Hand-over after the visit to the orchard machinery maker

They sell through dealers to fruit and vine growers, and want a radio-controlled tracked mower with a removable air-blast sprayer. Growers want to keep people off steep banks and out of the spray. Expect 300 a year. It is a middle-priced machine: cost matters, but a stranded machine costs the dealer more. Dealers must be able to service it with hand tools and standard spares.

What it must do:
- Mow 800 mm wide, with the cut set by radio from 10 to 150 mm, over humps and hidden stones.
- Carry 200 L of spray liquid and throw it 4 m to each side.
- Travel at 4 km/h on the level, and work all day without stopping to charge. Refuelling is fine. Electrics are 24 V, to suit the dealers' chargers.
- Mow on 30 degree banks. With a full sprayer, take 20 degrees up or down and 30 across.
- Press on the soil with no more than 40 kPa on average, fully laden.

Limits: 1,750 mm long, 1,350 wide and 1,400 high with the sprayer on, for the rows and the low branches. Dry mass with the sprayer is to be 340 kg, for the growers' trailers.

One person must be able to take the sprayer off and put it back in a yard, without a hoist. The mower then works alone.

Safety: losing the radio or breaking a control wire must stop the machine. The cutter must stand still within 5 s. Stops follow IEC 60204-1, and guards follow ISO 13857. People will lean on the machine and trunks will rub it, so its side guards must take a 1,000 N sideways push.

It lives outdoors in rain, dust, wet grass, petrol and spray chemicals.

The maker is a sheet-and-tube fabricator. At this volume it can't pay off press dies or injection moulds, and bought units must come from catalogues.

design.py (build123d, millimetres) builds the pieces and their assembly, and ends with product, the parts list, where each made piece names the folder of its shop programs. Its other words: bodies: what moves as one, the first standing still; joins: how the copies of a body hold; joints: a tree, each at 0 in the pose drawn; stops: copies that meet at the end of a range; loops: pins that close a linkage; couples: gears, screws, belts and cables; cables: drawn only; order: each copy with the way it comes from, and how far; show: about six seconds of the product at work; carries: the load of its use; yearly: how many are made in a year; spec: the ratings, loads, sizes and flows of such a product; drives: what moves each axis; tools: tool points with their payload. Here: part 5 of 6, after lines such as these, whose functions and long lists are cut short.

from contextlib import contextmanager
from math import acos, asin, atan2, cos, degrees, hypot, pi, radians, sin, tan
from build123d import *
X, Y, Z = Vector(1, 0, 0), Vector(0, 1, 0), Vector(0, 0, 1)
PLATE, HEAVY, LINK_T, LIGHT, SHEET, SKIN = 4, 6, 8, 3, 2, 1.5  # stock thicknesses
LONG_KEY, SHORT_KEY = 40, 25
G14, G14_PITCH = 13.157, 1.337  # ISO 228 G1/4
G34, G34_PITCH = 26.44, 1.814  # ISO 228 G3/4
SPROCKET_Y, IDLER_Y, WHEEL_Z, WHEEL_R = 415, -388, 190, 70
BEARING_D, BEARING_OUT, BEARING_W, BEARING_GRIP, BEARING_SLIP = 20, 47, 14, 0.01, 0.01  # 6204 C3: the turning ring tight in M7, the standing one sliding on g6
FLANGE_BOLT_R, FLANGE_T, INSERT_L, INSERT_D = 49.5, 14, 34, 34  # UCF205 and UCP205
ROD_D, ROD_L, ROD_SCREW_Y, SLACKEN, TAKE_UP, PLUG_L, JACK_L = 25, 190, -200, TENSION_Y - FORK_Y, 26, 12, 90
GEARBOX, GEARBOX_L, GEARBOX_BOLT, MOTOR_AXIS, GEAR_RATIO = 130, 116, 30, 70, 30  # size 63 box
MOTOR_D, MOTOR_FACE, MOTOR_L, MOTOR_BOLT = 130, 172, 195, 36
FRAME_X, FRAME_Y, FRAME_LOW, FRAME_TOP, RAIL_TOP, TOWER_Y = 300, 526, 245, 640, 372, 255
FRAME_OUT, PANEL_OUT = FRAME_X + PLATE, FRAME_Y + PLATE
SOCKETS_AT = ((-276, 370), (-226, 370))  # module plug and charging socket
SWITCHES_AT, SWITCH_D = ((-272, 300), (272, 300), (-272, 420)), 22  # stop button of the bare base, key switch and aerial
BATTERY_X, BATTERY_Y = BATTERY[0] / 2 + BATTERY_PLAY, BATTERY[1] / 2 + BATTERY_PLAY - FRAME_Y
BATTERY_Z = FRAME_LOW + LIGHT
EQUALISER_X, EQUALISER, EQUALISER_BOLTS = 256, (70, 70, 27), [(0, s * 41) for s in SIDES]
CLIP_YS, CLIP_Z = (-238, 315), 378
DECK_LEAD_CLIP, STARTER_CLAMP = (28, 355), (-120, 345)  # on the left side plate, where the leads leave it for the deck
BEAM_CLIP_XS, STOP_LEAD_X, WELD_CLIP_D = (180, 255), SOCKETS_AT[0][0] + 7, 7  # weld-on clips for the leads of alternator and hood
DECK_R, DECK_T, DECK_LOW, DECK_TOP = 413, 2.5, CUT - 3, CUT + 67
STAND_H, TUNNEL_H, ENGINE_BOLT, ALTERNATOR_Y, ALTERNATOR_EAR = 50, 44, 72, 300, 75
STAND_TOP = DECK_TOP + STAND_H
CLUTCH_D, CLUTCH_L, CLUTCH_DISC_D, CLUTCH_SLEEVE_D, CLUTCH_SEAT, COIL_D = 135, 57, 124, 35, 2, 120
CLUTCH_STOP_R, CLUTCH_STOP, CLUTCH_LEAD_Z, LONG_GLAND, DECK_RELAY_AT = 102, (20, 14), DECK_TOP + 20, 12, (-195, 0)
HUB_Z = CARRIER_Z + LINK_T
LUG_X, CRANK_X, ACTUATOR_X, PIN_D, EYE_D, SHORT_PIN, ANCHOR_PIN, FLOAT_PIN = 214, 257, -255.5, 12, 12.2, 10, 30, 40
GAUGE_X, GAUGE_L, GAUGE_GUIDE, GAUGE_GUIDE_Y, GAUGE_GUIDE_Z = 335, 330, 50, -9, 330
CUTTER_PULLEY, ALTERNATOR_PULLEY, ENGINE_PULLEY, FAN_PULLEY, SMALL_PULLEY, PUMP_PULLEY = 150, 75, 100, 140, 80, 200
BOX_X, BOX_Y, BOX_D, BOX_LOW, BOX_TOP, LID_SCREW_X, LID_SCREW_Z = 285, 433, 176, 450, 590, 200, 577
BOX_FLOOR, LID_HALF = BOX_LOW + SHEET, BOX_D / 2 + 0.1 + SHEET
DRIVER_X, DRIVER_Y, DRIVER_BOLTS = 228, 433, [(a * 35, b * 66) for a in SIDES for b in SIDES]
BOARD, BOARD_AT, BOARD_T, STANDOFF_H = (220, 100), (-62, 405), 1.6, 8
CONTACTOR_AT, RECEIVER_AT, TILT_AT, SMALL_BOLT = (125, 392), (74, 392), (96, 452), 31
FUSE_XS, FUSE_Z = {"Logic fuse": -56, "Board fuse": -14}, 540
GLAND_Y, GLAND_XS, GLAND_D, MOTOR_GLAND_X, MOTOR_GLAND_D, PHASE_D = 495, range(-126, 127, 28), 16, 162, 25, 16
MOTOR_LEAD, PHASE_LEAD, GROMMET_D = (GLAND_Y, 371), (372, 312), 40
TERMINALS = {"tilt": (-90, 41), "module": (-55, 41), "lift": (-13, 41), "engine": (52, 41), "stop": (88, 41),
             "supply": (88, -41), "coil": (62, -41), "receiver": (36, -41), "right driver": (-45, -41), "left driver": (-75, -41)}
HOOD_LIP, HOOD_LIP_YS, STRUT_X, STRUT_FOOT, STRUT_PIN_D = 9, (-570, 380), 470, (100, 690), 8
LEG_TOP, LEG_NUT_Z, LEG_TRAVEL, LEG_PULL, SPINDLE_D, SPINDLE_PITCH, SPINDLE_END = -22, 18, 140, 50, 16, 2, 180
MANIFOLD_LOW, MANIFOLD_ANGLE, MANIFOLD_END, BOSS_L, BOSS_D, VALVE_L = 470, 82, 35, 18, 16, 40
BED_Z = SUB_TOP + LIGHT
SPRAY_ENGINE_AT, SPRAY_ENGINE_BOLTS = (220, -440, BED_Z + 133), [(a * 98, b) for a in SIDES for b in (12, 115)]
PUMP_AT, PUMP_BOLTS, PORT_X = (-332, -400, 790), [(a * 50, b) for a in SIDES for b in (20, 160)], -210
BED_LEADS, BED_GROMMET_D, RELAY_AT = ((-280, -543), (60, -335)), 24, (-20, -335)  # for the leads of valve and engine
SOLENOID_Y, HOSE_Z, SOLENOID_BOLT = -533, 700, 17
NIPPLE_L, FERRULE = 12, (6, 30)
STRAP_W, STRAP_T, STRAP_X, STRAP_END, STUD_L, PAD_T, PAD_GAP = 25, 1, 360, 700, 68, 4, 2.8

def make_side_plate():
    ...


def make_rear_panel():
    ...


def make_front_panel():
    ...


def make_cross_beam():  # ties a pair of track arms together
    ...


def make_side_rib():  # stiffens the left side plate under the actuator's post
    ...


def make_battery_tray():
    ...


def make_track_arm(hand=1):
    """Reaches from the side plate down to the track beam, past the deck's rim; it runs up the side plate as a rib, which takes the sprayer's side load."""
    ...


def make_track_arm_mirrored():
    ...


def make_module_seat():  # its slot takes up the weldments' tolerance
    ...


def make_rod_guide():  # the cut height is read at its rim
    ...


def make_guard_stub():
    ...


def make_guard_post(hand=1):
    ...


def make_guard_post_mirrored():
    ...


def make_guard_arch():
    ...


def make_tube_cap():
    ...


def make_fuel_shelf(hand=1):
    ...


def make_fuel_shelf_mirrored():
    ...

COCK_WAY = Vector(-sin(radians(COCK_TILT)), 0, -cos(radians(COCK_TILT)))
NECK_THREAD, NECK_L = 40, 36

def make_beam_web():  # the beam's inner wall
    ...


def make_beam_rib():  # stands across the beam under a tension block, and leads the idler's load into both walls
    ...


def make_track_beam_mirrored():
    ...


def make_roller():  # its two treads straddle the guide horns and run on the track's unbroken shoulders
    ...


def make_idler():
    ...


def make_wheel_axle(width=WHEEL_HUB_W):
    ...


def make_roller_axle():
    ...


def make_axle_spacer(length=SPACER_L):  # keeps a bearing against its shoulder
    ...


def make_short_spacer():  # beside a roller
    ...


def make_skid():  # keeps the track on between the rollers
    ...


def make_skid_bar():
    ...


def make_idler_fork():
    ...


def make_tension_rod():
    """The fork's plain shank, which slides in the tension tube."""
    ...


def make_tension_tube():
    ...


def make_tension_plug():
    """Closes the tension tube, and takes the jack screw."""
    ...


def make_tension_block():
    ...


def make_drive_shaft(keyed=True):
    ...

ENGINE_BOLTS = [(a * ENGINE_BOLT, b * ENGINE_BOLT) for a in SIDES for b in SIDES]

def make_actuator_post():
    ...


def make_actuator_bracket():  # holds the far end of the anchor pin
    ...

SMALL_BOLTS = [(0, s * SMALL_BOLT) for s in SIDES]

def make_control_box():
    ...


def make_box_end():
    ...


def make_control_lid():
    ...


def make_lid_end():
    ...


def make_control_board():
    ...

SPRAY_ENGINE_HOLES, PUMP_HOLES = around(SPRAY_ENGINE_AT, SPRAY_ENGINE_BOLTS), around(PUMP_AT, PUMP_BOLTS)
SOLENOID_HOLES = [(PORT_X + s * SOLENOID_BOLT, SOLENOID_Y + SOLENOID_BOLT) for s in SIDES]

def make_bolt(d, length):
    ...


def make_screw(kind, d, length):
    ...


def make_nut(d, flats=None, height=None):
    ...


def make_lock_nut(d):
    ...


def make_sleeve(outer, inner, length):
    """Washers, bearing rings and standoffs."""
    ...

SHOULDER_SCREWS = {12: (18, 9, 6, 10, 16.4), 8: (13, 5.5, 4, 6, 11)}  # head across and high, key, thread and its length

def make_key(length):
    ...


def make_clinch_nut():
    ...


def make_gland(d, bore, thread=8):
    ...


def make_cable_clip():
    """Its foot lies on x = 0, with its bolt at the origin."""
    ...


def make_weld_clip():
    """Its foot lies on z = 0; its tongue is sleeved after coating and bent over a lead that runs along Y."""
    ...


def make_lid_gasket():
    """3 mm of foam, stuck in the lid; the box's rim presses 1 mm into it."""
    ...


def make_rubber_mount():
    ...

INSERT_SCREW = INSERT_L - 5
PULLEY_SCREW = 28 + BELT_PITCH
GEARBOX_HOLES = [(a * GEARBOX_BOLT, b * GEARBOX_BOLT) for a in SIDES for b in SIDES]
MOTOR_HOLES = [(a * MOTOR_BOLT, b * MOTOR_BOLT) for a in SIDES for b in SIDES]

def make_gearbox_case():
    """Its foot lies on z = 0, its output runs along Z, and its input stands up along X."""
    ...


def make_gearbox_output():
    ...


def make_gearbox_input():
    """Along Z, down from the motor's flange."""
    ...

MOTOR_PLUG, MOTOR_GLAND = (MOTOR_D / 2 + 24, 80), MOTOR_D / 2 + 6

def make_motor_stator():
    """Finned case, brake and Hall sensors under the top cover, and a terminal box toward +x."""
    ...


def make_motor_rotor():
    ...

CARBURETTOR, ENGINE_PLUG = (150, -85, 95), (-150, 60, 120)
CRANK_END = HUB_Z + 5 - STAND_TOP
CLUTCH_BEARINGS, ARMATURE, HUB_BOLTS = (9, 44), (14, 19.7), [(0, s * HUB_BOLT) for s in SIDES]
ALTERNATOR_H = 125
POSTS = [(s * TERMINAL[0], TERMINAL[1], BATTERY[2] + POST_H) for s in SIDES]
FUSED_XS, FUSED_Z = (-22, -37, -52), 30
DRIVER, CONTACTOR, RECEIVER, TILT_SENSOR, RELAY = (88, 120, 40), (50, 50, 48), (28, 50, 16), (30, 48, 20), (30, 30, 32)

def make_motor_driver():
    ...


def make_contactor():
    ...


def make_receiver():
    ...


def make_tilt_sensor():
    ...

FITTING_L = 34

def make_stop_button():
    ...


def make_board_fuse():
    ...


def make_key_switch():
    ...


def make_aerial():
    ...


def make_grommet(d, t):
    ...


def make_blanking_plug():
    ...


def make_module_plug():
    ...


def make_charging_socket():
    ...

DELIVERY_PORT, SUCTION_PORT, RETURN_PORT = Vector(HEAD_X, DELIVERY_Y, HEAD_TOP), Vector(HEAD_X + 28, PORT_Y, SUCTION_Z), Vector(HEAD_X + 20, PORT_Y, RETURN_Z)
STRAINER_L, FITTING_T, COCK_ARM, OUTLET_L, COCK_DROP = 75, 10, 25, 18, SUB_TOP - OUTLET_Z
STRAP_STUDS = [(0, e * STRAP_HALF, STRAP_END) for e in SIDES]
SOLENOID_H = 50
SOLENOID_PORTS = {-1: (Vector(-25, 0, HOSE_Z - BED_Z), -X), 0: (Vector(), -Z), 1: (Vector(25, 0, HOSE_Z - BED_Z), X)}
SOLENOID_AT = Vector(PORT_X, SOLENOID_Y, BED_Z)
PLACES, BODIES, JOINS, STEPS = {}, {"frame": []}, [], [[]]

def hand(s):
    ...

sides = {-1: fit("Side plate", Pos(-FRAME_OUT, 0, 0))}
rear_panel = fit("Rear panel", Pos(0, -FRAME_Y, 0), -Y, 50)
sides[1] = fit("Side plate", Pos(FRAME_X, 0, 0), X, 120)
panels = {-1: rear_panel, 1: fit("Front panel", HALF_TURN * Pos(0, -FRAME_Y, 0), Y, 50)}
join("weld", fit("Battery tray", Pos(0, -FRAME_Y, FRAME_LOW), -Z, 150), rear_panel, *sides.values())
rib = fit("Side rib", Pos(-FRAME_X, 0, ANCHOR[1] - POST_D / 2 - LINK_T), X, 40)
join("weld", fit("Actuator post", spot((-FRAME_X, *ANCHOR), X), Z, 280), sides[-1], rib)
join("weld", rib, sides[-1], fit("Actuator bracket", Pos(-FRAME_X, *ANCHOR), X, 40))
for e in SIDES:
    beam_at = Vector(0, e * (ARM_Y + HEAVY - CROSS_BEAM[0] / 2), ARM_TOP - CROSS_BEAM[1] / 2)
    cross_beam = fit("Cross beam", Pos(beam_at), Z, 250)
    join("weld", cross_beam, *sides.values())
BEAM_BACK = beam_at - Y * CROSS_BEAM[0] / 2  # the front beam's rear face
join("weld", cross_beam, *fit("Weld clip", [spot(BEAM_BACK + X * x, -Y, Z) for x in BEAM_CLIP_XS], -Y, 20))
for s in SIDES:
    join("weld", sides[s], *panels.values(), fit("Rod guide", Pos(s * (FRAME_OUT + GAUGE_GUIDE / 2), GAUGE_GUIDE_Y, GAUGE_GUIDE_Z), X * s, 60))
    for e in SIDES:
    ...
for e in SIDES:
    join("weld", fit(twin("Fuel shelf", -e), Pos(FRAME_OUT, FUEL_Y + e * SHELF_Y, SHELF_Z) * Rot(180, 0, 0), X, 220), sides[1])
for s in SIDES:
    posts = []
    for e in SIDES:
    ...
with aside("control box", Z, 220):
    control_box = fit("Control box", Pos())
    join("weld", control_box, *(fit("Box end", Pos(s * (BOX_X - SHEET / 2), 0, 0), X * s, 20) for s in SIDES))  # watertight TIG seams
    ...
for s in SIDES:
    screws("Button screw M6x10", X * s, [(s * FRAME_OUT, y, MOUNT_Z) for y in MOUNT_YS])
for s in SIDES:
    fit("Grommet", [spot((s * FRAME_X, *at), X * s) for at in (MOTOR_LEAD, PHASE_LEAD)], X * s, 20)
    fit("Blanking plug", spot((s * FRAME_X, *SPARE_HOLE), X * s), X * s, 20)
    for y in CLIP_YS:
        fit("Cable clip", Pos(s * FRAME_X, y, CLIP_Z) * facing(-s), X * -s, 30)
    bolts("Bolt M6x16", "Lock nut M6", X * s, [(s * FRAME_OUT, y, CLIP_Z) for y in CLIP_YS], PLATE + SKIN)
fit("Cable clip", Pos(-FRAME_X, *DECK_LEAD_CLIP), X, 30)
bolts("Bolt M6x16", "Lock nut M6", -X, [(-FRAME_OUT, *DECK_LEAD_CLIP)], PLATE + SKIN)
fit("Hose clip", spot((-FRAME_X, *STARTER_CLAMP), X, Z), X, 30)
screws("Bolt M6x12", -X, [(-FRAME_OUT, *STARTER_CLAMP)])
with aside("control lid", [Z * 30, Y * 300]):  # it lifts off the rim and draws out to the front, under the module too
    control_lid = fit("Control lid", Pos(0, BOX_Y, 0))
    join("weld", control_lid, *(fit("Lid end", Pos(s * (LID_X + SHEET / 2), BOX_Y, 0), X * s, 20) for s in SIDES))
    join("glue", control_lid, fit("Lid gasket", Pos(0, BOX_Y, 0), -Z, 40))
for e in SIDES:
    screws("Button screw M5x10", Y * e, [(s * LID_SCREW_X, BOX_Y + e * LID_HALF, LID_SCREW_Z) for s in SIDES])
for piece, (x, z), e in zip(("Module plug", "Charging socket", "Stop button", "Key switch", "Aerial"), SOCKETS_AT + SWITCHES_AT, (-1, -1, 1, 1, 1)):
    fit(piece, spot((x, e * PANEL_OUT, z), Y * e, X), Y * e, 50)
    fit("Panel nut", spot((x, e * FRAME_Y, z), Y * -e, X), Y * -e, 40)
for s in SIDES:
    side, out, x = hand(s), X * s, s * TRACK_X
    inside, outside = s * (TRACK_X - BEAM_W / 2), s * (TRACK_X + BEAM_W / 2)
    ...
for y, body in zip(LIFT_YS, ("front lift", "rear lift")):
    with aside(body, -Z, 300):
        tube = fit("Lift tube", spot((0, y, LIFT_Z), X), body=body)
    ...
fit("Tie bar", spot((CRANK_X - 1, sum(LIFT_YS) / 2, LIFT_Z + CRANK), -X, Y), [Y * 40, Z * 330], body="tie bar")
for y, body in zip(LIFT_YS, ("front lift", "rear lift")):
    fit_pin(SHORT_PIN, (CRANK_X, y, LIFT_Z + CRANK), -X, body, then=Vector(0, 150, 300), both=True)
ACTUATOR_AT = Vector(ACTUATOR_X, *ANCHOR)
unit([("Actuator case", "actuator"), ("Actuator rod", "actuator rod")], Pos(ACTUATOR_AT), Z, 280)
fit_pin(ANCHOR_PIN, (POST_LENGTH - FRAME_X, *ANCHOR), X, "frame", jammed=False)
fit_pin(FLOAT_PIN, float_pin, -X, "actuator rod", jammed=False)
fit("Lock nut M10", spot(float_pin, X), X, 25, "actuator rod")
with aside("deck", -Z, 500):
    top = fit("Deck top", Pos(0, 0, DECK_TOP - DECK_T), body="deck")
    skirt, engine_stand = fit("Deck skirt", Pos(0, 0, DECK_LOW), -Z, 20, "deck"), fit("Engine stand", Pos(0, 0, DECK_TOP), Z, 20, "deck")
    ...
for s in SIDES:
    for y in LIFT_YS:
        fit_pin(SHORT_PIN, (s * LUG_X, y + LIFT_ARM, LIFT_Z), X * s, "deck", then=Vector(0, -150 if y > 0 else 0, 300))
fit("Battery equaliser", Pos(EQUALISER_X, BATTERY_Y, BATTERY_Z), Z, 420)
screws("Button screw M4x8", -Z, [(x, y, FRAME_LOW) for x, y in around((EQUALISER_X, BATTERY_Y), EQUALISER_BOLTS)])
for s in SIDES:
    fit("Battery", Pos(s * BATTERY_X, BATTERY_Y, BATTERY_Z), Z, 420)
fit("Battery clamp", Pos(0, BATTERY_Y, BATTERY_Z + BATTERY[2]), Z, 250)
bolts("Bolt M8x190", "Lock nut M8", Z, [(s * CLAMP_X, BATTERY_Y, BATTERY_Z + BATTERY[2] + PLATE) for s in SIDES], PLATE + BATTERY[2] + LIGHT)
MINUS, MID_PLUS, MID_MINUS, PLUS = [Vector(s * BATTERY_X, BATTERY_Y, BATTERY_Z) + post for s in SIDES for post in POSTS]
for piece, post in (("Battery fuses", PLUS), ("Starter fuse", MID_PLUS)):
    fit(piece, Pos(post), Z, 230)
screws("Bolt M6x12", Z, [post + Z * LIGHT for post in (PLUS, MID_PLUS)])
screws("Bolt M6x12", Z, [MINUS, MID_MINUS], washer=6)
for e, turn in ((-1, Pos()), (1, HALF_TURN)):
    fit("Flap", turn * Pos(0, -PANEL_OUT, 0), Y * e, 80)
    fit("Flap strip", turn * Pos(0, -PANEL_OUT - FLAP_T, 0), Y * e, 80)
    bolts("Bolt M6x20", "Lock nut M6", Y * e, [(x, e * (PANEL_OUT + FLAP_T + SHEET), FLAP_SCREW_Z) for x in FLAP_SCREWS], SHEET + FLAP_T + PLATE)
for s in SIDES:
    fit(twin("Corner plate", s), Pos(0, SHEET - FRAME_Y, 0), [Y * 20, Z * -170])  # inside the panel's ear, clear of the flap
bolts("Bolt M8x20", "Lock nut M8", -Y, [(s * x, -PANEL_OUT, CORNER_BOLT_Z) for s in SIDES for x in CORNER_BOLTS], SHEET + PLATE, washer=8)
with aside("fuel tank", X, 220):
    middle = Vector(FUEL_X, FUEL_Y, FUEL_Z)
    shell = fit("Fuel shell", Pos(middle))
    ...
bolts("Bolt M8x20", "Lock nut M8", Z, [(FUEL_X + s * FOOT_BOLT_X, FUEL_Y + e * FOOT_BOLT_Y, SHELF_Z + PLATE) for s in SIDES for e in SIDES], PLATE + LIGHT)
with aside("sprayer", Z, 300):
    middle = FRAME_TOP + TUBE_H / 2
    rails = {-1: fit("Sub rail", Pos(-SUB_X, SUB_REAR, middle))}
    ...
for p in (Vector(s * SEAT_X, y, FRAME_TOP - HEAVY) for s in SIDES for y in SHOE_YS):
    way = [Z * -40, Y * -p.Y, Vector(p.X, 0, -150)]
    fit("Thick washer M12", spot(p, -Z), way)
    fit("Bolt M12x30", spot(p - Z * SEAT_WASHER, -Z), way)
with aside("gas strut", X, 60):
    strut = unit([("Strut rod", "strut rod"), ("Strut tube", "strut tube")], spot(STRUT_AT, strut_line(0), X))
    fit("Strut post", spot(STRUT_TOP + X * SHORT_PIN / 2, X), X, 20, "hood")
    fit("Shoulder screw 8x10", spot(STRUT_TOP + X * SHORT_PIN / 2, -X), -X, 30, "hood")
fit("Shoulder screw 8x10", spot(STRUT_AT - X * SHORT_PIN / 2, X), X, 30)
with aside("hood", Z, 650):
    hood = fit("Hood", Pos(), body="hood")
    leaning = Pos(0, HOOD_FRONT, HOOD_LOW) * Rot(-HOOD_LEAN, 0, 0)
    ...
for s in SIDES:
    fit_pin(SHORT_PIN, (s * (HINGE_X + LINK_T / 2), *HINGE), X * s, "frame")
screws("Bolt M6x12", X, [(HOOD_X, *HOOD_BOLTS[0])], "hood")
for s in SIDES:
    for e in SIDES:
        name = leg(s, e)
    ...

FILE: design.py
# ---------------------------------------------------------------- wiring
# 24 V rail: two 12 V 38 Ah batteries in series, charged by the 28 V 70 A alternator or through the charging socket. Three fuses sit on the
#   plus post: 200 A for the drives, 100 A for the alternator, 15 A for socket and equaliser. Plus runs in 25 mm2 through the 250 A contactor to both
#   motor drivers, which take 90 A each at most; minus runs to the drivers, and from there in 16 mm2 to the alternator's earth stud.
#   Laden, travel takes 30 A on the level at 4 km/h, and 50 A up 20 degrees at 1.5 km/h.
# 12 V rail: the left battery feeds the mower engine's starter, 120 A for seconds, in 16 mm2 behind a 150 A fuse on its post.
#   A 10 A fuse in the same block feeds the start pair and the fuel shut-off, 4 A, in 1.5 mm2 to the socket of the deck's relay.
#   The equaliser, on minus, middle (15 A fuse) and plus, moves 5 A to the lower battery: it evens out the 0.17 Ah of a start in two minutes.
# Logic rail: 24 V, 1.2 A, from the contactor's live stud through a 5 A fuse into the stop loop. A regulator gives 5 V, 0.1 A, to controller, receiver and tilt sensor.
# Work rail: 24 V, 8 A, from the contactor's switched stud through a 15 A fuse to the contacts for lift, blade clutch and spray valve, so a stop cuts even a welded one.
# Stop loop: key switch and three stop buttons in series feed the regulator, all relay coils and the contactor's coil; the hood's two come through
#   the module plug, whose cap bridges them on the bare base. With it open, lift and spray valve stop, the cutter is braked, both ignitions are earthed, and the drivers
#   ramp down over a fixed 1.4 s from any speed; after 1.5 s the contactor drops and the motors' spring brakes close (IEC 60204-1, category 1). Loss of radio does the same.
# Tilt sensor: pitch and roll go to the board, which refuses any move or turn that passes a limit. The bare base may take 30 degrees either way;
#   with the sprayer on, the limits are 20 degrees of pitch and 30 of roll. Only the cap earths the module plug's sixth pole, so a broken wire
#   gives the lower limit. The speed is 1.5 km/h beyond half of a limit, and a creep within 5 degrees of it.
# Travel motors: phases in 3 x 10 mm2 PUR cable, 16 across, from their driver (75 A, 115 A peak); Hall sensors and brake (24 V 0.6 A) in a second lead from the same driver,
#   which takes its speed command from the board.
# Lift actuator, 5 A, with its own limit switches: two reversing 30 A relays on the board, with freewheel diodes to both rails.
# Mower: one five-core lead runs to the socket of the deck's relay, with the start pair, run, clutch (2.1 A) and return. That relay earths the ignition and lets
#   the fuel shut-off close unless it is fed, and the clutch brakes the cutter unless it is fed: a broken core stops the blades, in 3 s.
#   With the clutch off, the engine turns only the alternator, for spraying and travel.
# Sprayer: valve (0.8 A) and run relays, through the module plug; the module's own relay
#   earths its engine's ignition unless it is fed, so a pulled plug or a broken wire stops the fan.

CABLES = []
RED, DARK, GREY = "red rubber", "black rubber", "grey rubber"


def cable(d, finish, *points):
    """A lead through corner points, bent at over three diameters; a point is on the frame, or is (body, point)."""
    bodies, line = zip(*[(p[0], Vector(p[1])) if len(tuple(p)) == 2 else ("frame", Vector(p)) for p in points])
    ways = [(b - a).normalized() for a, b in zip(line, line[1:])]
    through = [[bodies[0], line[0], ways[0]]]
    for body, corner, before, after in zip(bodies[1:], line[1:], ways, ways[1:]):
        reach = 3.2 * d * tan(radians(before.get_angle(after) / 2))
        through += [[body, corner - before * reach, before], [body, corner + after * reach, after]]
    CABLES.append({"d": d, "finish": finish, "through": through + [[bodies[-1], line[-1], ways[-1]]]})


def over(start, end, z):
    """Up from one terminal to the height z, and down to another."""
    return [start, (*tuple(start)[:2], z), (*tuple(end)[:2], z), end]


def on_board(name, x=0, high=14):
    """The top of a terminal block; a plug is 7 high."""
    return (BOARD_AT[0] + TERMINALS[name][0] + x, BOARD_AT[1] + TERMINALS[name][1], BOX_LOW + STANDOFF_H + BOARD_T + high)


def on_unit(at, size, x, y):
    return (at[0] + x, at[1] + y, BOX_FLOOR + size[2])


def on_driver(s, x, y):
    return on_unit((s * DRIVER_X, DRIVER_Y), DRIVER, s * x, y)


def out_of_box(start, top, gland, low):
    """From a terminal in the box, over the height top and down through a gland to the height low."""
    return over(start, (GLAND_XS[gland], GLAND_Y, low), top)


def along_side(s, z, y):
    """From under the box to the inner face of a side plate, and back along it to y."""
    return [(s * (FRAME_X - 9), 420, z), (s * (FRAME_X - 9), y, z)]


def down_to(end, z):
    return [(end.X, end.Y, z), end]


def on_deck(*points):
    return [("deck", point) for point in points]


DRIVE_FUSE, ALTERNATOR_FUSE, SOCKET_FUSE = [PLUS + (x, 0, FUSED_Z) for x in FUSED_XS]
MIDDLE_FUSE, STARTER_FUSE, START_PAIR_FUSE = [MID_PLUS + (x, 0, FUSED_Z) for x in FUSED_XS]
MINUS_BOLT, LINK_BOLT = [post + Z * 5.6 for post in (MINUS, MID_MINUS)]  # the terminal bolts' heads

RUN_X, PANEL_IN, STARTER_X = FRAME_X - 9, PANEL_OUT - FITTING_L, ENGINE_PLUG[0] - 11

cable(8, RED, *over(MID_PLUS + Z * 7, LINK_BOLT, MID_PLUS.Z + 40))
cable(9, RED, *out_of_box(on_unit(CONTACTOR_AT, CONTACTOR, 0, -14), 568, 7, 345), *along_side(1, 345, -285), (RUN_X, -285, 505), *down_to(DRIVE_FUSE, 505))
cable(9, DARK, *out_of_box(on_driver(1, -20, -10), 570, 8, 332), *along_side(1, 332, -297), (RUN_X, -297, 520), *down_to(MINUS_BOLT, 520))
for x, stud, pole, y in zip(FUSE_XS.values(), ((-9, -12), (6, 20)), (0, 5), (452, 468)):  # from the contactor's live and switched studs
    for side, end in ((4, on_unit(CONTACTOR_AT, CONTACTOR, *stud)), (-4, on_board("supply", pole))):
        tag = Vector(x, BOX_Y + BOX_D / 2 - FITTING_L, FUSE_Z + side)
        cable(3, RED, tag, (x, y, tag.Z), *down_to(Vector(end), tag.Z))
cable(8, RED, *over(on_unit(CONTACTOR_AT, CONTACTOR, 14, 12), on_driver(1, 0, -45), 535))
cable(8, RED, *over(on_unit(CONTACTOR_AT, CONTACTOR, -2, 12), on_driver(-1, 0, -45), 552))
cable(8, DARK, *over(on_driver(1, 0, -10), on_driver(-1, 0, -10), 582))
cable(3, DARK, *over(on_driver(1, -25, -28), Vector(on_board("supply", -5)) - Y * 5, 519))
cable(3, GREY, *over(on_board("coil"), on_unit(CONTACTOR_AT, CONTACTOR, -18, -18), 513))
for finish, x, top in ((RED, -2.5, 492), (GREY, 0, 496), (DARK, 2.5, 500)):  # 5 V, SBUS and return
    cable(1.6, finish, *over(on_board("receiver", x, 7), on_unit(RECEIVER_AT, RECEIVER, x, -15), top))
cable(4, GREY, *over(on_board("tilt", 0, 7), on_unit(TILT_AT, TILT_SENSOR, -15, 0), 510))
for s, signal in ((-1, 0), (1, 9)):
    motor_x, box_low = s * (FRAME_OUT + MOTOR_AXIS), WHEEL_Z + MOTOR_FACE + MOTOR_PLUG[1] - 25
    cable(4, GREY, *over(on_board(f"{hand(s)} driver", 0, 7), on_driver(s, 25, -30), 526))
    phases = Vector(motor_x + s * MOTOR_GLAND, SPROCKET_Y, box_low + 25)
    bow = phases + X * s * 3.3 * PHASE_D
    cable(PHASE_D, "orange rubber", *over(on_driver(s, 32, 25), (s * MOTOR_GLAND_X, GLAND_Y, PHASE_LEAD[1]), 545), (s * 270, *PHASE_LEAD), (bow.X, PHASE_LEAD[0] - 12, PHASE_LEAD[1]), bow, phases)
    cable(6, DARK, *out_of_box(on_driver(s, -20, 20), 520, signal, MOTOR_LEAD[1]), (s * MOTOR_GLAND_X, GLAND_Y + 16, MOTOR_LEAD[1]), (s * 240, *MOTOR_LEAD), (motor_x, *MOTOR_LEAD), (motor_x, GLAND_Y, box_low))
stop, key, aerial = [(x, PANEL_IN, z) for x, z in SWITCHES_AT]
cable(5, DARK, *out_of_box(on_unit(RECEIVER_AT, RECEIVER, 0, 15), 530, 1, 400), (GLAND_XS[1], 455, 400), (aerial[0], 455, aerial[2]), aerial)
cable(6, GREY, *out_of_box(on_board("stop"), 500, 5, 285), (GLAND_XS[5], 450, 285), (key[0], 450, key[2]), key)
cable(6, GREY, (key[0], PANEL_IN, key[2] - 6), (key[0], 470, key[2] - 6), (stop[0], 470, stop[2] - 6), (stop[0], PANEL_IN, stop[2] - 6))
motor_end = ACTUATOR_AT + Vector(0, 135, 40)
cable(6, DARK, *out_of_box(on_board("lift"), 500, 3, 358), *along_side(-1, 358, 290), (-RUN_X, 240, motor_end.Z + 10), ("actuator", motor_end + Y * 50), ("actuator", motor_end))
deck_relay = Vector(*DECK_RELAY_AT, DECK_TOP + RELAY[2])
cable(7, DARK, *out_of_box(on_board("engine"), 500, 4, 333), *along_side(-1, 333, 290), (-RUN_X, 60, 322), (-RUN_X, -55, 322),
      *on_deck((-250, -55, STAND_TOP + 45), *down_to(deck_relay - X * 7, STAND_TOP + 45)))
cable(6, DARK, *on_deck(*down_to(deck_relay + (7, 7, 0), STAND_TOP + 36)[::-1], (-190, ENGINE_PLUG[1], STAND_TOP + 36), (STARTER_X, ENGINE_PLUG[1], STAND_TOP + 36)))
coil = Vector(-COIL_D / 2, 0, HUB_Z + 47)
cable(5, DARK, *on_deck((deck_relay.X + RELAY[0] / 2, 0, CLUTCH_LEAD_Z), (-120, 0, CLUTCH_LEAD_Z), coil - X * 35, coil))
bundle = Vector(HOSE_Z - BED_Z - FRAME_X, *STARTER_CLAMP)
starter_plus, starter_minus = [[(-245, ENGINE_PLUG[1], STAND_TOP + z - 15), (STARTER_X, ENGINE_PLUG[1], STAND_TOP + z)] for z in (85, 55)]
for d, finish, post, top, y, z, lie, ends in ((8, RED, STARTER_FUSE, 490, -275, 360, Z * 4, starter_plus), (8, DARK, MINUS_BOLT, 475, -297, 344, Z * -4, starter_minus),
                                              (3, RED, START_PAIR_FUSE, 483, -286, 352, X * 6, down_to(deck_relay + (7, -7, 0), STAND_TOP + 130))):
    held = bundle + lie  # they follow the side plate until they are past the silencer
    cable(d, finish, *down_to(post, top)[::-1], (-RUN_X, y, top), (-RUN_X, y, z), (-RUN_X, CLIP_YS[0] + 40, z), held - Y * 20, held + Y * 40, *on_deck(*ends))
charge_stud, on_beam = Vector(0, ALTERNATOR_Y, STAND_TOP + ALTERNATOR_H), BEAM_BACK - Y * WELD_CLIP_D / 2
cable(7, RED, *on_deck(*down_to(charge_stud, on_beam.Z + 10)[::-1]), on_beam + X * (BEAM_CLIP_XS[0] - 30), on_beam + X * RUN_X, (RUN_X, 130, 358),
      (RUN_X, -272, 358), (RUN_X, -272, 488), *down_to(ALTERNATOR_FUSE, 488))
earth_stud = Vector(0, ALTERNATOR_Y + 57, STAND_TOP + 60)
cable(7, DARK, *out_of_box(on_driver(1, -20, 5), 534, 6, 250), (GLAND_XS[6], 440, 235), ("deck", earth_stud + Y * 35), ("deck", earth_stud))
for finish, post, y, top in ((RED, SOCKET_FUSE, 20, 468), (GREY, MIDDLE_FUSE, 0, 480), (DARK, MINUS_BOLT, -20, 462)):
    cable(3, finish, *over((EQUALISER_X, BATTERY_Y + y, BATTERY_Z + EQUALISER[2]), post, top))
(plug_x, plug_z), (charge_x, charge_z) = SOCKETS_AT
for finish, post, offset_x in ((RED, SOCKET_FUSE, -4), (DARK, MINUS_BOLT, 4)):
    cable(3, finish, (charge_x + offset_x, -PANEL_IN, charge_z), (charge_x + offset_x, -470, charge_z), (charge_x + offset_x, -470, 475), *down_to(post, 475))
cable(7, DARK, *out_of_box(on_board("module"), 505, 2, 345), *along_side(-1, 345, 290), (-RUN_X, 60, 334), (-RUN_X, -380, 334), (plug_x, -440, plug_z), (plug_x, -PANEL_IN, plug_z))
(valve_x, valve_y), (engine_x, engine_y) = BED_LEADS
relay_top, coil_top = Vector(*RELAY_AT, BED_Z + RELAY[2]), SOLENOID_AT + Vector(0, -45, SOLENOID_H / 2 + 18)
left_stop, right_stop = [at.position - ahead * FITTING_L for at in hood_stops]
for d, x, rest in ((5, plug_x - 7, [(valve_x, valve_y - 4, 610), (valve_x, valve_y - 4, 745), *down_to(coil_top, 745)]),
                   (4, plug_x, [(plug_x, -500, 622), (plug_x, engine_y + 30, 622), (engine_x, engine_y, 622), (engine_x, engine_y, 725), *down_to(relay_top + X * 8, 725)]),
                   (5, STOP_LEAD_X, [(STOP_LEAD_X, -500, 637), (STOP_LEAD_X, 535, 637), ("hood", (STOP_LEAD_X, 550, 780)), ("hood", left_stop - ahead * 30), ("hood", left_stop)])):
    cable(d, DARK, (x, -PANEL_OUT - 24, plug_z), (x, -578, plug_z), (x, -578, 560), *rest)
cable(4, DARK, *down_to(relay_top - X * 8, 850)[::-1], (SPRAY_ENGINE_AT[0] - 112, engine_y, 850))
cable(5, DARK, *(("hood", p) for p in (left_stop + X * 6, left_stop + X * 6 - ahead * 20, right_stop - ahead * 20, right_stop)))
cock = drain + COCK_WAY * 14 - Y * 26
cable(8, DARK, cock, cock - Y * 35, (265, cock.Y - 35, 300), ("deck", (230, 20, STAND_TOP + 60)), ("deck", (CARBURETTOR[0], -20, STAND_TOP + 100)), ("deck", (*CARBURETTOR[:2], STAND_TOP + 100)))  # fuel hose; it dips under the tie bar


# ---------------------------------------------------------------- the pieces

S235, S355, DC01, C45, STAINLESS = "mild steel S235", "structural steel S355", "steel DC01", "steel C45", "stainless steel 304"
ORANGE, BLACK, PLATED = "#f9690e paint", "#1c1d20 paint", "#d6c47c zinc steel"
STANDARDS = {"Bolt": "ISO4017", "Cap screw": "ISO4762", "Button screw": "ISO7380", "Pan screw": "ISO7045", "Set screw": "ISO4026", "Nut": "ISO4032", "Lock nut": "ISO10511", "Washer": "ISO7089"}


def made(folder, material, finish, **more):
    return {"folder": folder, "material": material, "finish": finish, **more}


def bought(name, finish=None, material=None, grams=None, threads=None, **more):
    return {key: value for key, value in dict(bought=name, finish=finish, material=material, grams=grams, threads=threads, **more).items() if value}


def tapped(d, pitch, points, way, depth, male=False):
    return [{"male": male, "d": d, "pitch": pitch, "from": Vector(p), "to": Vector(p) + way * depth} for p in points]


def male(d, pitch, depth):
    return tapped(d, pitch, [(0, 0)], -Z, depth, True)


def nipples(*ports):
    return [thread for foot, way in ports for thread in tapped(G14, G14_PITCH, [foot], way, NIPPLE_L, True)]


def pulley(d, count=2):
    return bought(f"aluminium V-belt pulley SPA {d} x {count}, 25 mm keyed bore", "aluminium", "aluminium", threads=count > 1 and tapped(8, 1.25, [(0, 25, PULLEY_SCREW)], -Y, 12.5))


PIN_THREAD = male(10, 1.5, SHOULDER_SCREWS[PIN_D][-1])
CLUTCH = "electromagnetic blade clutch-brake 24 V 50 W, 110 N m, with spring-applied 10 N m brake, 25 mm keyed bore, plugged lead"
FUEL_CAP = "sealed fuel cap M40 x 2 with NBR seal and roll-over float valve, air in at 10 mbar, vapour out at 100 mbar"


PIECES = {
    "Side plate": made("side_plate", S235, ORANGE),
    "Rear panel": made("rear_panel", S235, ORANGE),
    "Front panel": made("front_panel", S235, ORANGE),
    "Battery tray": made("battery_tray", S235, ORANGE),
    "Side rib": made("side_rib", S235, ORANGE),
    "Actuator post": made("actuator_post", S235, ORANGE),
    "Actuator bracket": made("actuator_bracket", S235, ORANGE),
    "Cross beam": made("cross_beam", S355, ORANGE),
    "Rod guide": made("rod_guide", S235, ORANGE),
    "Track arm": made("track_arm", S355, ORANGE),
    "Track arm mirrored": made("track_arm_mirrored", S355, ORANGE),
    "Module seat": made("module_seat", S235, ORANGE),
    "Fuel shelf": made("fuel_shelf", S235, ORANGE),
    "Fuel shelf mirrored": made("fuel_shelf_mirrored", S235, ORANGE),
    "Guard stub": made("guard_stub", S235, ORANGE),
    "Guard post": made("guard_post", S235, ORANGE),
    "Guard post mirrored": made("guard_post_mirrored", S235, ORANGE),
    "Guard arch": made("guard_arch", S235, ORANGE),
    "Tube cap": made("tube_cap", S235, ORANGE),
    "Control box": made("control_box", DC01, ORANGE),
    "Box end": made("box_end", DC01, ORANGE),
    "Control board": made("control_board", "FR4", "green"),
    "Control lid": made("control_lid", DC01, ORANGE),
    "Lid end": made("lid_end", DC01, ORANGE),
    "Track beam mirrored": made("track_beam_mirrored", S235, ORANGE),
    "Tension block": made("tension_block", S235, ORANGE),
    "Beam web": made("beam_web", S235, ORANGE),
    "Beam rib": made("beam_rib", S235, ORANGE),
    "Tension tube": made("tension_tube", S355, ORANGE),
    "Tension plug": made("tension_plug", S235, ORANGE),
    "Skid": made("skid", S235, BLACK),
    "Skid bar": made("skid_bar", S235, BLACK),
    "Roller": made("roller", C45, BLACK),
    "Roller axle": made("roller_axle", C45, "zinc steel"),
    "Wheel axle": made("wheel_axle", C45, "zinc steel"),
    "Axle spacer": made("axle_spacer", S235, "zinc steel"),
    "Idler fork": made("idler_fork", S355, PLATED),
    "Tension rod": made("tension_rod", S355, PLATED),
    "Short spacer": made("short_spacer", S235, "zinc steel"),
    "Idler": made("idler", "ductile iron", BLACK),
    "Drive shaft": made("drive_shaft", C45, "blackened steel"),
    "Sprocket": made("sprocket", "ductile iron", BLACK),
    "Sprocket cover": made("sprocket_cover", S235, BLACK),
    "Track beam": made("track_beam", S235, ORANGE),
    "Lift tube": made("lift_tube", S235, ORANGE),
    "Lift arm": made("lift_arm", S235, ORANGE),
    "Lift crank": made("lift_crank", S235, ORANGE),
    "Lift lever": made("lift_lever", S235, ORANGE),
    "Lift axle": made("lift_axle", C45, "zinc steel"),
    "Tie bar": made("tie_bar", S235, ORANGE),
    "Deck top": made("deck_top", S235, ORANGE),
    "Deck skirt": made("deck_skirt", S235, ORANGE),
    "Engine stand": made("engine_stand", S235, ORANGE),
    "Alternator stand": made("alternator_stand", S235, ORANGE),
    "Belt tunnel": made("belt_tunnel", DC01, ORANGE),
    "Stand end": made("stand_end", DC01, ORANGE),
    "Belt guard": made("belt_guard", DC01, ORANGE),
    "Deck lug": made("deck_lug", S235, ORANGE),
    "Deck nose": made("deck_nose", S235, ORANGE),
    "Deck rib": made("deck_rib", S235, ORANGE),
    "Blade carrier": made("blade_carrier", S235, BLACK),
    "Clutch stop": made("clutch_stop", S235, ORANGE),
    "Cutter blade": made("cutter_blade", C45, BLACK),
    "Blade bush": made("blade_bush", C45, "blackened steel"),
    "Battery clamp": made("battery_clamp", S235, ORANGE),
    "Flap": made("flap", "rubber NR", "black rubber"),
    "Flap strip": made("flap_strip", S235, PLATED),
    "Corner plate mirrored": made("corner_plate_mirrored", S235, ORANGE),
    "Corner plate": made("corner_plate", S235, ORANGE),
    "Fuel shell": made("fuel_shell", S235, BLACK),
    "Fuel end": made("fuel_end", DC01, BLACK),
    "Fuel foot": made("fuel_foot", S235, BLACK),
    "Fuel neck": made("fuel_neck", S235, BLACK, threads=tapped(NECK_THREAD, 2, [(0, 0, NECK_L)], -Z, 14, True)),
    "Weld boss": made("weld_boss", STAINLESS, BLACK),
    "Sub rail": made("sub_rail", S355, ORANGE),
    "Cross tube": made("cross_tube", S235, ORANGE),
    "Crush sleeve": made("crush_sleeve", S235, ORANGE),
    "Hose hanger": made("hose_hanger", S235, ORANGE),
    "Strut lug": made("strut_lug", S235, ORANGE),
    "Engine bed": made("engine_bed", S235, ORANGE),
    "Belt well": made("belt_well", DC01, ORANGE),
    "Bearing pedestal": made("bearing_pedestal", S235, ORANGE),
    "Leg socket": made("leg_socket", S235, ORANGE),
    "Module shoe": made("module_shoe", S235, ORANGE),
    "Side stop": made("side_stop", S235, ORANGE),
    "Tank stop": made("tank_stop", S235, ORANGE),
    "Hinge bracket": made("hinge_bracket", S235, ORANGE),
    "Strap lug": made("strap_lug", S235, ORANGE),
    "Hoop upright": made("hoop_upright", S355, ORANGE),
    "Hoop shoulder": made("hoop_shoulder", S235, ORANGE),
    "Hoop bar": made("hoop_bar", S235, ORANGE),
    "Hoop upright mirrored": made("hoop_upright_mirrored", S355, ORANGE),
    "Fan shaft": made("fan_shaft", C45, "blackened steel"),
    "Liquid tank": made("liquid_tank", "HDPE", "#e9e6ee plastic"),
    "Bulkhead": made("bulkhead", DC01, ORANGE),
    "Duct": made("duct", DC01, ORANGE),
    "Duct ring": made("duct_ring", S235, ORANGE),
    "Inner plate": made("inner_plate", DC01, ORANGE),
    "Top brace": made("top_brace", S235, ORANGE),
    "Manifold mirrored": made("manifold_mirrored", STAINLESS, BLACK),
    "Manifold cap": made("manifold_cap", STAINLESS, BLACK),
    "Manifold": made("manifold", STAINLESS, BLACK),
    "Vane": made("vane", STAINLESS, "stainless steel"),
    "Outlet floor": made("outlet_floor", DC01, ORANGE),
    "Stay": made("stay", C45, PLATED),
    "Stay foot": made("stay_foot", S235, PLATED),
    "End plate": made("end_plate", DC01, ORANGE),
    "Deflector cone": made("deflector_cone", "aluminium 5052-H32", ORANGE),
    "Cover pillar": made("cover_pillar", "aluminium 6061-T6", "aluminium"),
    "Rear belt cover": made("rear_belt_cover", "aluminium 5052-H32", "aluminium"),
    "Front belt cover": made("front_belt_cover", "aluminium 5052-H32", "aluminium"),
    "Cover filler": made("cover_filler", "aluminium 5052-H32", "aluminium"),
    "Hood": made("hood", DC01, ORANGE),
    "Hood front": made("hood_front", DC01, ORANGE),
    "Hinge leaf": made("hinge_leaf", S235, ORANGE),
    "Hinge doubler": made("hinge_doubler", S235, ORANGE),
    "Strut post": made("strut_post", C45, "zinc steel"),
    "Strut doubler": made("strut_doubler", S235, ORANGE),
    "Leg outer tube": made("leg_outer", S235, PLATED),
    "Leg pivot": made("leg_pivot", S355, PLATED),
    "Leg cap": made("leg_cap", S235, PLATED),
    "Leg inner tube": made("leg_inner", S235, PLATED),
    "Leg nut": made("leg_nut", S235, PLATED, threads=tapped(SPINDLE_D, SPINDLE_PITCH, [(0, 0)], Z, 22)),
    "Leg foot": made("leg_foot", S235, PLATED),
    "Leg spindle": made("leg_spindle", C45, PLATED, threads=tapped(SPINDLE_D, SPINDLE_PITCH, [(0, 0, SPINDLE_END)], -Z, SPINDLE_END, True)),
    "Leg crank": made("leg_crank", S235, PLATED),
    "Leg pivot mirrored": made("leg_pivot_mirrored", S355, PLATED),
    "Stay lug": made("stay_lug", S235, ORANGE),
    "Brace lug": made("brace_lug", S235, ORANGE),
    "Clinch nut M5": bought("CLINCH M5"),
    "Standoff M3x8": bought("STANDOFF M3x8"),
    "Rubber mount": bought("anti-vibration mount 25 x 15, M6 female both ends", "black rubber", "steel", 22, tapped(6, 1, [(0, 0)], Z, 7) + tapped(6, 1, [(0, 0, FRAME_X - BOX_X)], -Z, 7)),
    "Cable gland": bought("cable gland M16 x 1.5 for 5 to 10 mm", "black plastic", "PA6", 8, male(GLAND_D, 1.5, 8)),
    "Clutch gland": bought("long-thread cable gland M16 x 1.5 for 5 to 10 mm", "black plastic", "PA6", 9, male(GLAND_D, 1.5, LONG_GLAND)),
    "Gland nut": bought("gland lock nut M16 x 1.5", "black plastic", "PA6", 2, tapped(GLAND_D, 1.5, [(0, 0)], Z, 5)),
    "Motor gland": bought("cable gland M25 x 1.5 for 13 to 18 mm", "black plastic", "PA6", 20, male(MOTOR_GLAND_D, 1.5, 8)),
    "Motor gland nut": bought("gland lock nut M25 x 1.5", "black plastic", "PA6", 4, tapped(MOTOR_GLAND_D, 1.5, [(0, 0)], Z, 5)),
    "Motor driver": bought("brushless motor driver 24 V 75 A, 115 A peak, with stop ramp of 1.4 s and brake output", "aluminium", "aluminium", 700, tapped(4, 0.7, DRIVER_BOLTS, Z, 7)),
    "Contactor": bought("DC contactor 24 V 250 A with 1.5 s off-delay", "black plastic", "PA6", 350, tapped(4, 0.7, SMALL_BOLTS, Z, 7)),
    "Board fuse": bought("fuse 15 A in sealed panel holder, 22 mm", "black plastic", "PA6", 30, male(SWITCH_D, 1, 16)),
    "Logic fuse": bought("fuse 5 A in sealed panel holder, 22 mm", "black plastic", "PA6", 30, male(SWITCH_D, 1, 16)),
    "Receiver": bought("radio receiver 2.4 GHz 5 V, SBUS, fail-safe", "black plastic", "ABS", 25, tapped(4, 0.7, SMALL_BOLTS, Z, 7)),
    "Tilt sensor": bought("two-axis tilt sensor 5 V, 60 degrees each way, analogue outputs", "black plastic", "ABS", 45, tapped(4, 0.7, SMALL_BOLTS, Z, 7)),
    "Grommet": bought("open grommet 40 x 4", "black rubber", "rubber EPDM"),
    "Blanking plug": bought("blind grommet 22 x 4", "black rubber", "rubber EPDM"),
    "Cable clip": bought("harness clip 43 x 14, M6", "black plastic", "PA6"),
    "Weld clip": bought("weld-on cable clip for leads of 5 to 7 mm, with slip-on sleeve", ORANGE, "steel"),
    "Lid gasket": bought("self-adhesive EPDM foam gasket 10 x 3", "black rubber", "foam"),
    "Module plug": bought("sealed 6-pole panel socket with plug, 22 mm, 24 V 16 A", "black plastic", "PA6", 45, male(SWITCH_D, 1, 16)),
    "Panel nut": bought("panel nut M22 x 1", "black plastic", "PA6", 3, tapped(SWITCH_D, 1, [(0, 0)], Z, 6)),
    "Charging socket": bought("charging socket with cap, 22 mm, 24 V 10 A", "yellow plastic", "PA6", 30, male(SWITCH_D, 1, 16)),
    "Stop button": bought("emergency stop button, 22 mm, latching, 1 NC 24 V 5 A", "red plastic", "PA6", 50, male(SWITCH_D, 1, 16)),
    "Key switch": bought("key switch, 22 mm, 24 V 10 A", "chrome", "zinc", 60, male(SWITCH_D, 1, 16)),
    "Aerial": bought("flexible whip aerial 2.4 GHz, 22 mm panel mount", "black plastic", "ABS", 25, male(SWITCH_D, 1, 16)),
    "Bearing inner ring": bought("sealed ball bearing 6204-2RS C3", "steel", "steel", 35),
    "Bearing outer ring": bought("sealed ball bearing 6204-2RS C3", "steel", "steel", 71),
    "Gearbox case": bought("helical-bevel gearbox, size 63, 30:1, 25 mm hollow output", BLACK, "aluminium", 3400, tapped(8, 1.25, GEARBOX_HOLES, Z, 16)),
    "Gearbox output": bought("helical-bevel gearbox, size 63, 30:1, 25 mm hollow output", "steel", "steel", 1900),
    "Gearbox input": bought("helical-bevel gearbox, size 63, 30:1, 25 mm hollow output", "steel", "steel", 800),
    "Motor stator": bought("brushless servo motor 24 V 1.5 kW, 4.8 N m, 4500 rpm at most, with Hall sensors and spring-applied 5 N m brake", "#26282e paint", "aluminium", 5000, tapped(8, 1.25, MOTOR_HOLES, Z, 18)),
    "Motor rotor": bought("brushless servo motor 24 V 1.5 kW, 4.8 N m, 4500 rpm at most, with Hall sensors and spring-applied 5 N m brake", "steel", "steel", 2200),
    "Key 8x7x40": bought("parallel key DIN 6885 A 8x7x40", "steel", "steel"),
    "Flange bearing housing": bought("flange bearing UCF205", BLACK, "cast iron", 620),
    "Flange bearing insert": bought("flange bearing UCF205", "steel", "steel", 180, tapped(6, 1, [(0, INSERT_D / 2, INSERT_SCREW)], -Y, 4.5)),
    "Track": bought("rubber track 120 x 60 x 37 with steel cores", "black rubber", "rubber", 7200),
    "Lift bush": bought("flanged bronze bush 20 x 25 x 20", "bronze", "bronze"),
    "Shoulder screw 12x10": bought("shoulder screw ISO 7379 12 x 10", "blackened steel", "steel", threads=PIN_THREAD),
    "Thin nut M10": bought("ISO4035 M10", "zinc steel"),
    "Actuator case": bought("linear actuator 24 V 3000 N, 100 mm stroke, self-locking lead screw, limit switches", "aluminium", "aluminium", 1100),
    "Actuator rod": bought("linear actuator 24 V 3000 N, 100 mm stroke, self-locking lead screw, limit switches", "stainless steel", "steel", 250),
    "Shoulder screw 12x30": bought("shoulder screw ISO 7379 12 x 30", "blackened steel", "steel", threads=PIN_THREAD),
    "Shoulder screw 12x40": bought("shoulder screw ISO 7379 12 x 40", "blackened steel", "steel", threads=PIN_THREAD),
    "Height rod": bought(f"ROD M12x{GAUGE_L}", PLATED),
    "Mower engine": bought("single-cylinder petrol motor 452 cc 16 hp, vertical shaft, electric start, fuel pump, fed-to-open fuel shut-off, governed to 2250 rpm", "#1f2023 plastic", "aluminium", 21000, tapped(10, 1.5, ENGINE_BOLTS, Z, 20)),
    "Mower crankshaft": bought("single-cylinder petrol motor 452 cc 16 hp, vertical shaft, electric start, fuel pump, fed-to-open fuel shut-off, governed to 2250 rpm", "steel", "steel", 8000, tapped(12, 1.75, [(0, 0, CRANK_END)], Z, 32)),
    "Key 8x7x25": bought("parallel key DIN 6885 A 8x7x25", "steel", "steel"),
    "Pulley 150": pulley(CUTTER_PULLEY, 1),
    "Clutch field": bought(CLUTCH, "zinc steel", "steel", 1400),
    "Clutch rotor": bought(CLUTCH, "steel", "steel", 850),
    "Clutch armature": bought(CLUTCH, "zinc steel", "steel", 1050, tapped(10, 1.5, HUB_BOLTS, Z, ARMATURE[0])),
    "Alternator": bought("alternator 28 V 70 A, self-exciting, with regulator and pulley", "aluminium", "aluminium", 2900),
    "Alternator rotor": bought("alternator 28 V 70 A, self-exciting, with regulator and pulley", "steel", "steel", 1900),
    "Alternator belt": bought("V-belt XPA 957", "black rubber", "rubber"),
    "Battery": bought("sealed lead battery 12 V 38 Ah", "#2a2a2c plastic", "ABS", 11500, tapped(6, 1, POSTS, -Z, 11)),
    "Battery fuses": bought("battery-post fuse block with cap, 200 A, 100 A and 15 A", "red plastic", "PA6", 150),
    "Starter fuse": bought("battery-post fuse block with cap, 150 A, 15 A and 10 A", "red plastic", "PA6", 120),
    "Battery equaliser": bought("potted active equaliser for two 12 V blocks in series, 5 A", "black plastic", "ABS", 200, tapped(4, 0.7, EQUALISER_BOLTS, Z, 7)),
    "Fuel cap": bought(FUEL_CAP, "black plastic", "PA6", 30, tapped(NECK_THREAD, 2, [(0, 0)], -Z, 12)),
    "Cap valve": bought(FUEL_CAP, "chrome", "zinc", 40),
    "Fuel cock": bought("fuel cock G1/4 with filter and pick-up hose", "zinc steel", "zinc", 50, male(G14, G14_PITCH, 10)),
    "Plunger sleeve": bought("weld-on spring index plunger 10 x 31 with rest position", ORANGE, "steel"),
    "Plunger pin": bought("weld-on spring index plunger 10 x 31 with rest position", "blackened steel", "steel", 80),
    "Bed grommet": bought("open grommet 24 x 3", "black rubber", "rubber EPDM"),
    "Pulley 140": pulley(FAN_PULLEY),
    "Pulley 80": pulley(SMALL_PULLEY),
    "Pillow block housing": bought("pillow block bearing UCP205", "#3d6b55 paint", "cast iron", 620),
    "Pillow block insert": bought("pillow block bearing UCP205", "steel", "steel", 180, tapped(6, 1, [(0, INSERT_D / 2, INSERT_SCREW)], -Y, 4.5)),
    "Sprayer engine": bought("single-cylinder petrol motor 452 cc 12.2 hp, horizontal shaft, recoil start", "#26272b paint", "aluminium", 23000, tapped(10, 1.5, [(x, y, BED_Z - SPRAY_ENGINE_AT[2]) for x, y in SPRAY_ENGINE_BOLTS], Z, 20)),
    "Sprayer crankshaft": bought("single-cylinder petrol motor 452 cc 12.2 hp, horizontal shaft, recoil start", "steel", "steel", 8000),
    "Pulley 100": pulley(ENGINE_PULLEY),
    "Tank fitting": bought("weld-in hose fitting 19 mm", "#e9e6ee plastic", "HDPE"),
    "Tank outlet": bought("weld-in tank socket G3/4", "#e9e6ee plastic", "HDPE", threads=tapped(G34, G34_PITCH, [(0, 0, OUTLET_L)], -Z, 14)),
    "Filler basket": bought("filler basket 200 mm, 18 mesh", "black plastic", "PP", 120),
    "Tank cock": bought("three-way L-port cock G3/4 with two 19 mm hose tails", "black plastic", "PP", 110, tapped(G34, G34_PITCH, [(0, 0, OUTLET_L)], -Z, 13, True)),
    "Tank cock lever": bought("three-way L-port cock G3/4 with two 19 mm hose tails", "red plastic", "PP", 30),
    "Lid ring": bought("screw-on tank lid 255 mm with weld-on ring, seal and breather", "#e8262b plastic", "HDPE", 200),
    "Tank lid": bought("screw-on tank lid 255 mm with weld-on ring, seal and breather", "#e8262b plastic", "PP", 300),
    "Lid vent": bought("screw-on tank lid 255 mm with weld-on ring, seal and breather", "#8fe08a plastic", "PP", 50),
    "Return hose": bought("wire-helix EPDM suction hose 19 x 26, 435 long", "black rubber", "rubber EPDM"),
    "Large hose clamp": bought("screw hose clamp 26 mm", "stainless steel", "stainless steel"),
    "Tank strap": bought("coated stainless tank strap 25 x 1 with M8 stud ends, 1510 long", BLACK, "stainless steel", threads=tapped(8, 1.25, STRAP_STUDS, -Z, STUD_L, True)),
    "Strap pad": bought("self-adhesive EPDM foam pad 44 x 30 x 4", "black rubber", "foam"),
    "Pump": bought("three-plunger pump 32-48 L/min 4 MPa with air vessel, regulator and gauge", "#34363b paint", "aluminium", 7200, tapped(10, 1.5, [(x, y, BED_Z) for x, y in PUMP_HOLES], Z, 20) + tapped(G34, G34_PITCH, [SUCTION_PORT], -X, 16) + nipples((DELIVERY_PORT, Z))),
    "Pump crankshaft": bought("three-plunger pump 32-48 L/min 4 MPa with air vessel, regulator and gauge", "steel", "steel", 1800),
    "Pulley 200": pulley(PUMP_PULLEY),
    "Fan belt": bought("V-belt XPA 832", "black rubber", "rubber"),
    "Pump belt": bought("V-belt XPA 1120", "black rubber", "rubber"),
    "Bearing cap": bought("clip-on end cover for UCP205", "black plastic", "PP"),
    "Ignition relay": bought("sealed changeover relay 24 V 20 A with coil diode, on a foot", "black plastic", "PA6", 45, tapped(4, 0.7, SMALL_BOLTS, Z, 7)),
    "Solenoid valve": bought("solenoid valve 24 V 20 W 4 MPa, two outlets", "brass", "brass", 700, tapped(6, 1, [(x - PORT_X, y - SOLENOID_Y) for x, y in SOLENOID_HOLES], Z, 12) + nipples(*SOLENOID_PORTS.values())),
    "Strainer": bought("suction strainer G3/4, 50 mesh", "black plastic", "PP", 150, male(G34, G34_PITCH, 13)),
    "Suction hose": bought("wire-helix EPDM suction hose 19 x 26, 565 long", "black rubber", "rubber EPDM"),
    "Drain hose": bought("wire-helix EPDM suction hose 19 x 26, 510 long", "black rubber", "rubber EPDM"),
    "Intake guard": bought("wire fan guard 560 mm, 10 mm gaps, eight eyes", BLACK, "steel", 780),
    "Impeller": bought("axial impeller 555 mm, eight PA6-GF aerofoil blades on an aluminium hub, 3000 rpm, balanced to G6.3", "black plastic", "aluminium", 1900),
    "Outlet guard": bought("wire fan guard 560 mm, 10 mm gaps, four eyes, middle closed by a disc", BLACK, "steel", 730),
    "Ball valve": bought("ball valve G1/4, male at both ends, 4 MPa", "nickel", "brass", 80, male(G14, G14_PITCH, 10) + nipples(((0, 0, VALVE_L), Z))),
    "Ball valve lever": bought("ball valve G1/4, male at both ends, 4 MPa", "yellow plastic", "brass", 20),
    "Pipe clip": bought("snap-in pipe clip 22 mm with M6 insert", "white plastic", "PA6", 8, tapped(6, 1, [(0, 0)], Z, 10)),
    "Nozzle body": bought("friction swivel spray nozzle G1/4, ceramic tip, 110 degree cone", "brass", "brass", 110, male(G14, G14_PITCH, 11)),
    "Nozzle head": bought("friction swivel spray nozzle G1/4, ceramic tip, 110 degree cone", "#e6dcb4 nickel", "brass", 70),
    "Delivery hose": bought("pressure hose 9 x 16, 10 MPa, 700 long", "black rubber", "rubber EPDM"),
    "Hose end": bought("crimp hose fitting 9 mm with G1/4 swivel nut, 10 MPa", "brass", "brass", 45, tapped(G14, G14_PITCH, [(0, 0, -10)], Z, 10)),
    "Hose grommet": bought("split grommet 22 x 1.2 for 16 mm", "black rubber", "rubber EPDM"),
    "Hose clip": bought("rubber-lined pipe clamp 16 mm with M6 boss", "zinc steel", "steel", 25, tapped(6, 1, [(0, 0)], Z, 11)),
    "Left spray hose": bought("pressure hose 9 x 16, 10 MPa, 370 long", "black rubber", "rubber EPDM"),
    "Right spray hose": bought("pressure hose 9 x 16, 10 MPa, 790 long", "black rubber", "rubber EPDM"),
    "Latch keeper": bought("keeper for draw latch", "stainless steel", "stainless steel"),
    "Strut rod": bought("gas strut 200 N, 350 mm stroke, with locking tube", "chrome", "steel", 240),
    "Strut tube": bought("gas strut 200 N, 350 mm stroke, with locking tube", BLACK, "steel", 330),
    "Shoulder screw 8x10": bought("shoulder screw ISO 7379 8 x 10", "blackened steel", "steel", threads=male(6, 1, SHOULDER_SCREWS[STRUT_PIN_D][-1])),
    "Latch base": bought("over-centre draw latch 90 mm", "stainless steel", "stainless steel"),
    "Latch hook": bought("over-centre draw latch 90 mm", "stainless steel", "stainless steel"),
    "Crank grip": bought("push-on grip 8 x 50", "black rubber", "rubber"),
    "Thin nut M8": bought("ISO4035 M8", "zinc steel"),
    "Thick washer M12": bought("hardened clamping washer DIN 6340 M12", "blackened steel", "steel"),

    **{name: bought(f"{STANDARDS[kind]} {size}", "zinc steel") for name in PLACES for kind, _, size in [name.rpartition(" ")] if kind in STANDARDS},
    f"Bolt M12x{JACK_L}": bought(f"ISO4017 M12x{JACK_L}", "blackened steel"),
}


def copies(name, piece):
    return [at * piece for at in PLACES[name]]


if __name__ == "__main__":
    assembly = Compound(children=[
        *copies("Side plate", make_side_plate()),  # Side plate
        *copies("Rear panel", make_rear_panel()),  # Rear panel
        *copies("Front panel", make_front_panel()),  # Front panel
        *copies("Battery tray", make_battery_tray()),  # Battery tray
        *copies("Side rib", make_side_rib()),  # Side rib
        *copies("Actuator post", make_actuator_post()),  # Actuator post
        *copies("Actuator bracket", make_actuator_bracket()),  # Actuator bracket
        *copies("Cross beam", make_cross_beam()),  # Cross beam
        *copies("Rod guide", make_rod_guide()),  # Rod guide
        *copies("Track arm", make_track_arm()),  # Track arm
        *copies("Track arm mirrored", make_track_arm_mirrored()),  # Track arm mirrored
        *copies("Module seat", make_module_seat()),  # Module seat
        *copies("Fuel shelf", make_fuel_shelf()),  # Fuel shelf
        *copies("Fuel shelf mirrored", make_fuel_shelf_mirrored()),  # Fuel shelf mirrored
        *copies("Guard stub", make_guard_stub()),  # Guard stub
        *copies("Guard post", make_guard_post()),  # Guard post
        *copies("Guard post mirrored", make_guard_post_mirrored()),  # Guard post mirrored
        *copies("Guard arch", make_guard_arch()),  # Guard arch
        *copies("Tube cap", make_tube_cap()),  # Tube cap
        *copies("Control box", make_control_box()),  # Control box
        *copies("Box end", make_box_end()),  # Box end
        *copies("Clinch nut M5", make_clinch_nut()),  # Clinch nut M5
        *copies("Standoff M3x8", make_sleeve(4.2, 3, STANDOFF_H)),  # Standoff M3x8
        *copies("Rubber mount", make_rubber_mount()),  # Rubber mount
        *copies("Bolt M6x8", make_bolt(6, 8)),  # Bolt M6x8
        *copies("Cable gland", make_gland(GLAND_D, 10)),  # Cable gland
        *copies("Gland nut", make_nut(GLAND_D, 22, 5)),  # Gland nut
        *copies("Motor gland", make_gland(MOTOR_GLAND_D, 18)),  # Motor gland
        *copies("Motor gland nut", make_nut(MOTOR_GLAND_D, 32, 5)),  # Motor gland nut
        *copies("Motor driver", make_motor_driver()),  # Motor driver
        *copies("Contactor", make_contactor()),  # Contactor
        *copies("Board fuse", make_board_fuse()),  # Board fuse
        *copies("Logic fuse", make_board_fuse()),  # Logic fuse
        *copies("Receiver", make_receiver()),  # Receiver
        *copies("Tilt sensor", make_tilt_sensor()),  # Tilt sensor
        *copies("Button screw M4x8", make_screw("Button screw", 4, 8)),  # Button screw M4x8
        *copies("Control board", make_control_board()),  # Control board
        *copies("Pan screw M3x6", make_screw("Pan screw", 3, 6)),  # Pan screw M3x6
        *copies("Button screw M6x10", make_screw("Button screw", 6, 10)),  # Button screw M6x10
        *copies("Grommet", make_grommet(GROMMET_D, PLATE)),  # Grommet
        *copies("Blanking plug", make_blanking_plug()),  # Blanking plug
        *copies("Cable clip", make_cable_clip()),  # Cable clip
        *copies("Weld clip", make_weld_clip()),  # Weld clip
        *copies("Bolt M6x16", make_bolt(6, 16)),  # Bolt M6x16
        *copies("Lock nut M6", make_lock_nut(6)),  # Lock nut M6
        *copies("Control lid", make_control_lid()),  # Control lid
        *copies("Lid end", make_lid_end()),  # Lid end
        *copies("Lid gasket", make_lid_gasket()),  # Lid gasket
        *copies("Button screw M5x10", make_screw("Button screw", 5, 10)),  # Button screw M5x10
        *copies("Module plug", make_module_plug()),  # Module plug
        *copies("Panel nut", make_nut(SWITCH_D, 28, 6)),  # Panel nut
        *copies("Charging socket", make_charging_socket()),  # Charging socket
        *copies("Stop button", make_stop_button()),  # Stop button
        *copies("Key switch", make_key_switch()),  # Key switch
        *copies("Aerial", make_aerial()),  # Aerial
        *copies("Track beam mirrored", make_track_beam_mirrored()),  # Track beam mirrored
        *copies("Tension block", make_tension_block()),  # Tension block
        *copies("Beam web", make_beam_web()),  # Beam web
        *copies("Beam rib", make_beam_rib()),  # Beam rib
        *copies("Tension tube", make_tension_tube()),  # Tension tube
        *copies("Tension plug", make_tension_plug()),  # Tension plug
        *copies("Bolt M10x25", make_bolt(10, 25)),  # Bolt M10x25
        *copies("Lock nut M10", make_lock_nut(10)),  # Lock nut M10
        *copies("Skid", make_skid()),  # Skid
        *copies("Skid bar", make_skid_bar()),  # Skid bar
        *copies("Roller", make_roller()),  # Roller
        *copies("Roller axle", make_roller_axle()),  # Roller axle
        *copies("Bearing inner ring", make_sleeve(28.6, BEARING_D, BEARING_W)),  # Bearing inner ring
        *copies("Bearing outer ring", make_sleeve(BEARING_OUT, 29.2, BEARING_W)),  # Bearing outer ring
        *copies("Wheel axle", make_wheel_axle()),  # Wheel axle
        *copies("Axle spacer", make_axle_spacer()),  # Axle spacer
        *copies("Idler fork", make_idler_fork()),  # Idler fork
        *copies("Tension rod", make_tension_rod()),  # Tension rod
        *copies("Bolt M12x90", make_bolt(12, JACK_L)),  # Bolt M12x90
        *copies("Short spacer", make_short_spacer()),  # Short spacer
        *copies("Idler", make_idler()),  # Idler
        *copies("Button screw M10x20", make_screw("Button screw", 10, 20)),  # Button screw M10x20
        *copies("Bolt M8x16", make_bolt(8, 16)),  # Bolt M8x16
        *copies("Gearbox case", make_gearbox_case()),  # Gearbox case
        *copies("Gearbox output", make_gearbox_output()),  # Gearbox output
        *copies("Gearbox input", make_gearbox_input()),  # Gearbox input
        *copies("Motor stator", make_motor_stator()),  # Motor stator
        *copies("Motor rotor", make_motor_rotor()),  # Motor rotor
        *copies("Bolt M8x25", make_bolt(8, 25)),  # Bolt M8x25
        *copies("Drive shaft", make_drive_shaft()),  # Drive shaft
        *copies("Key 8x7x40", make_key(LONG_KEY)),  # Key 8x7x40
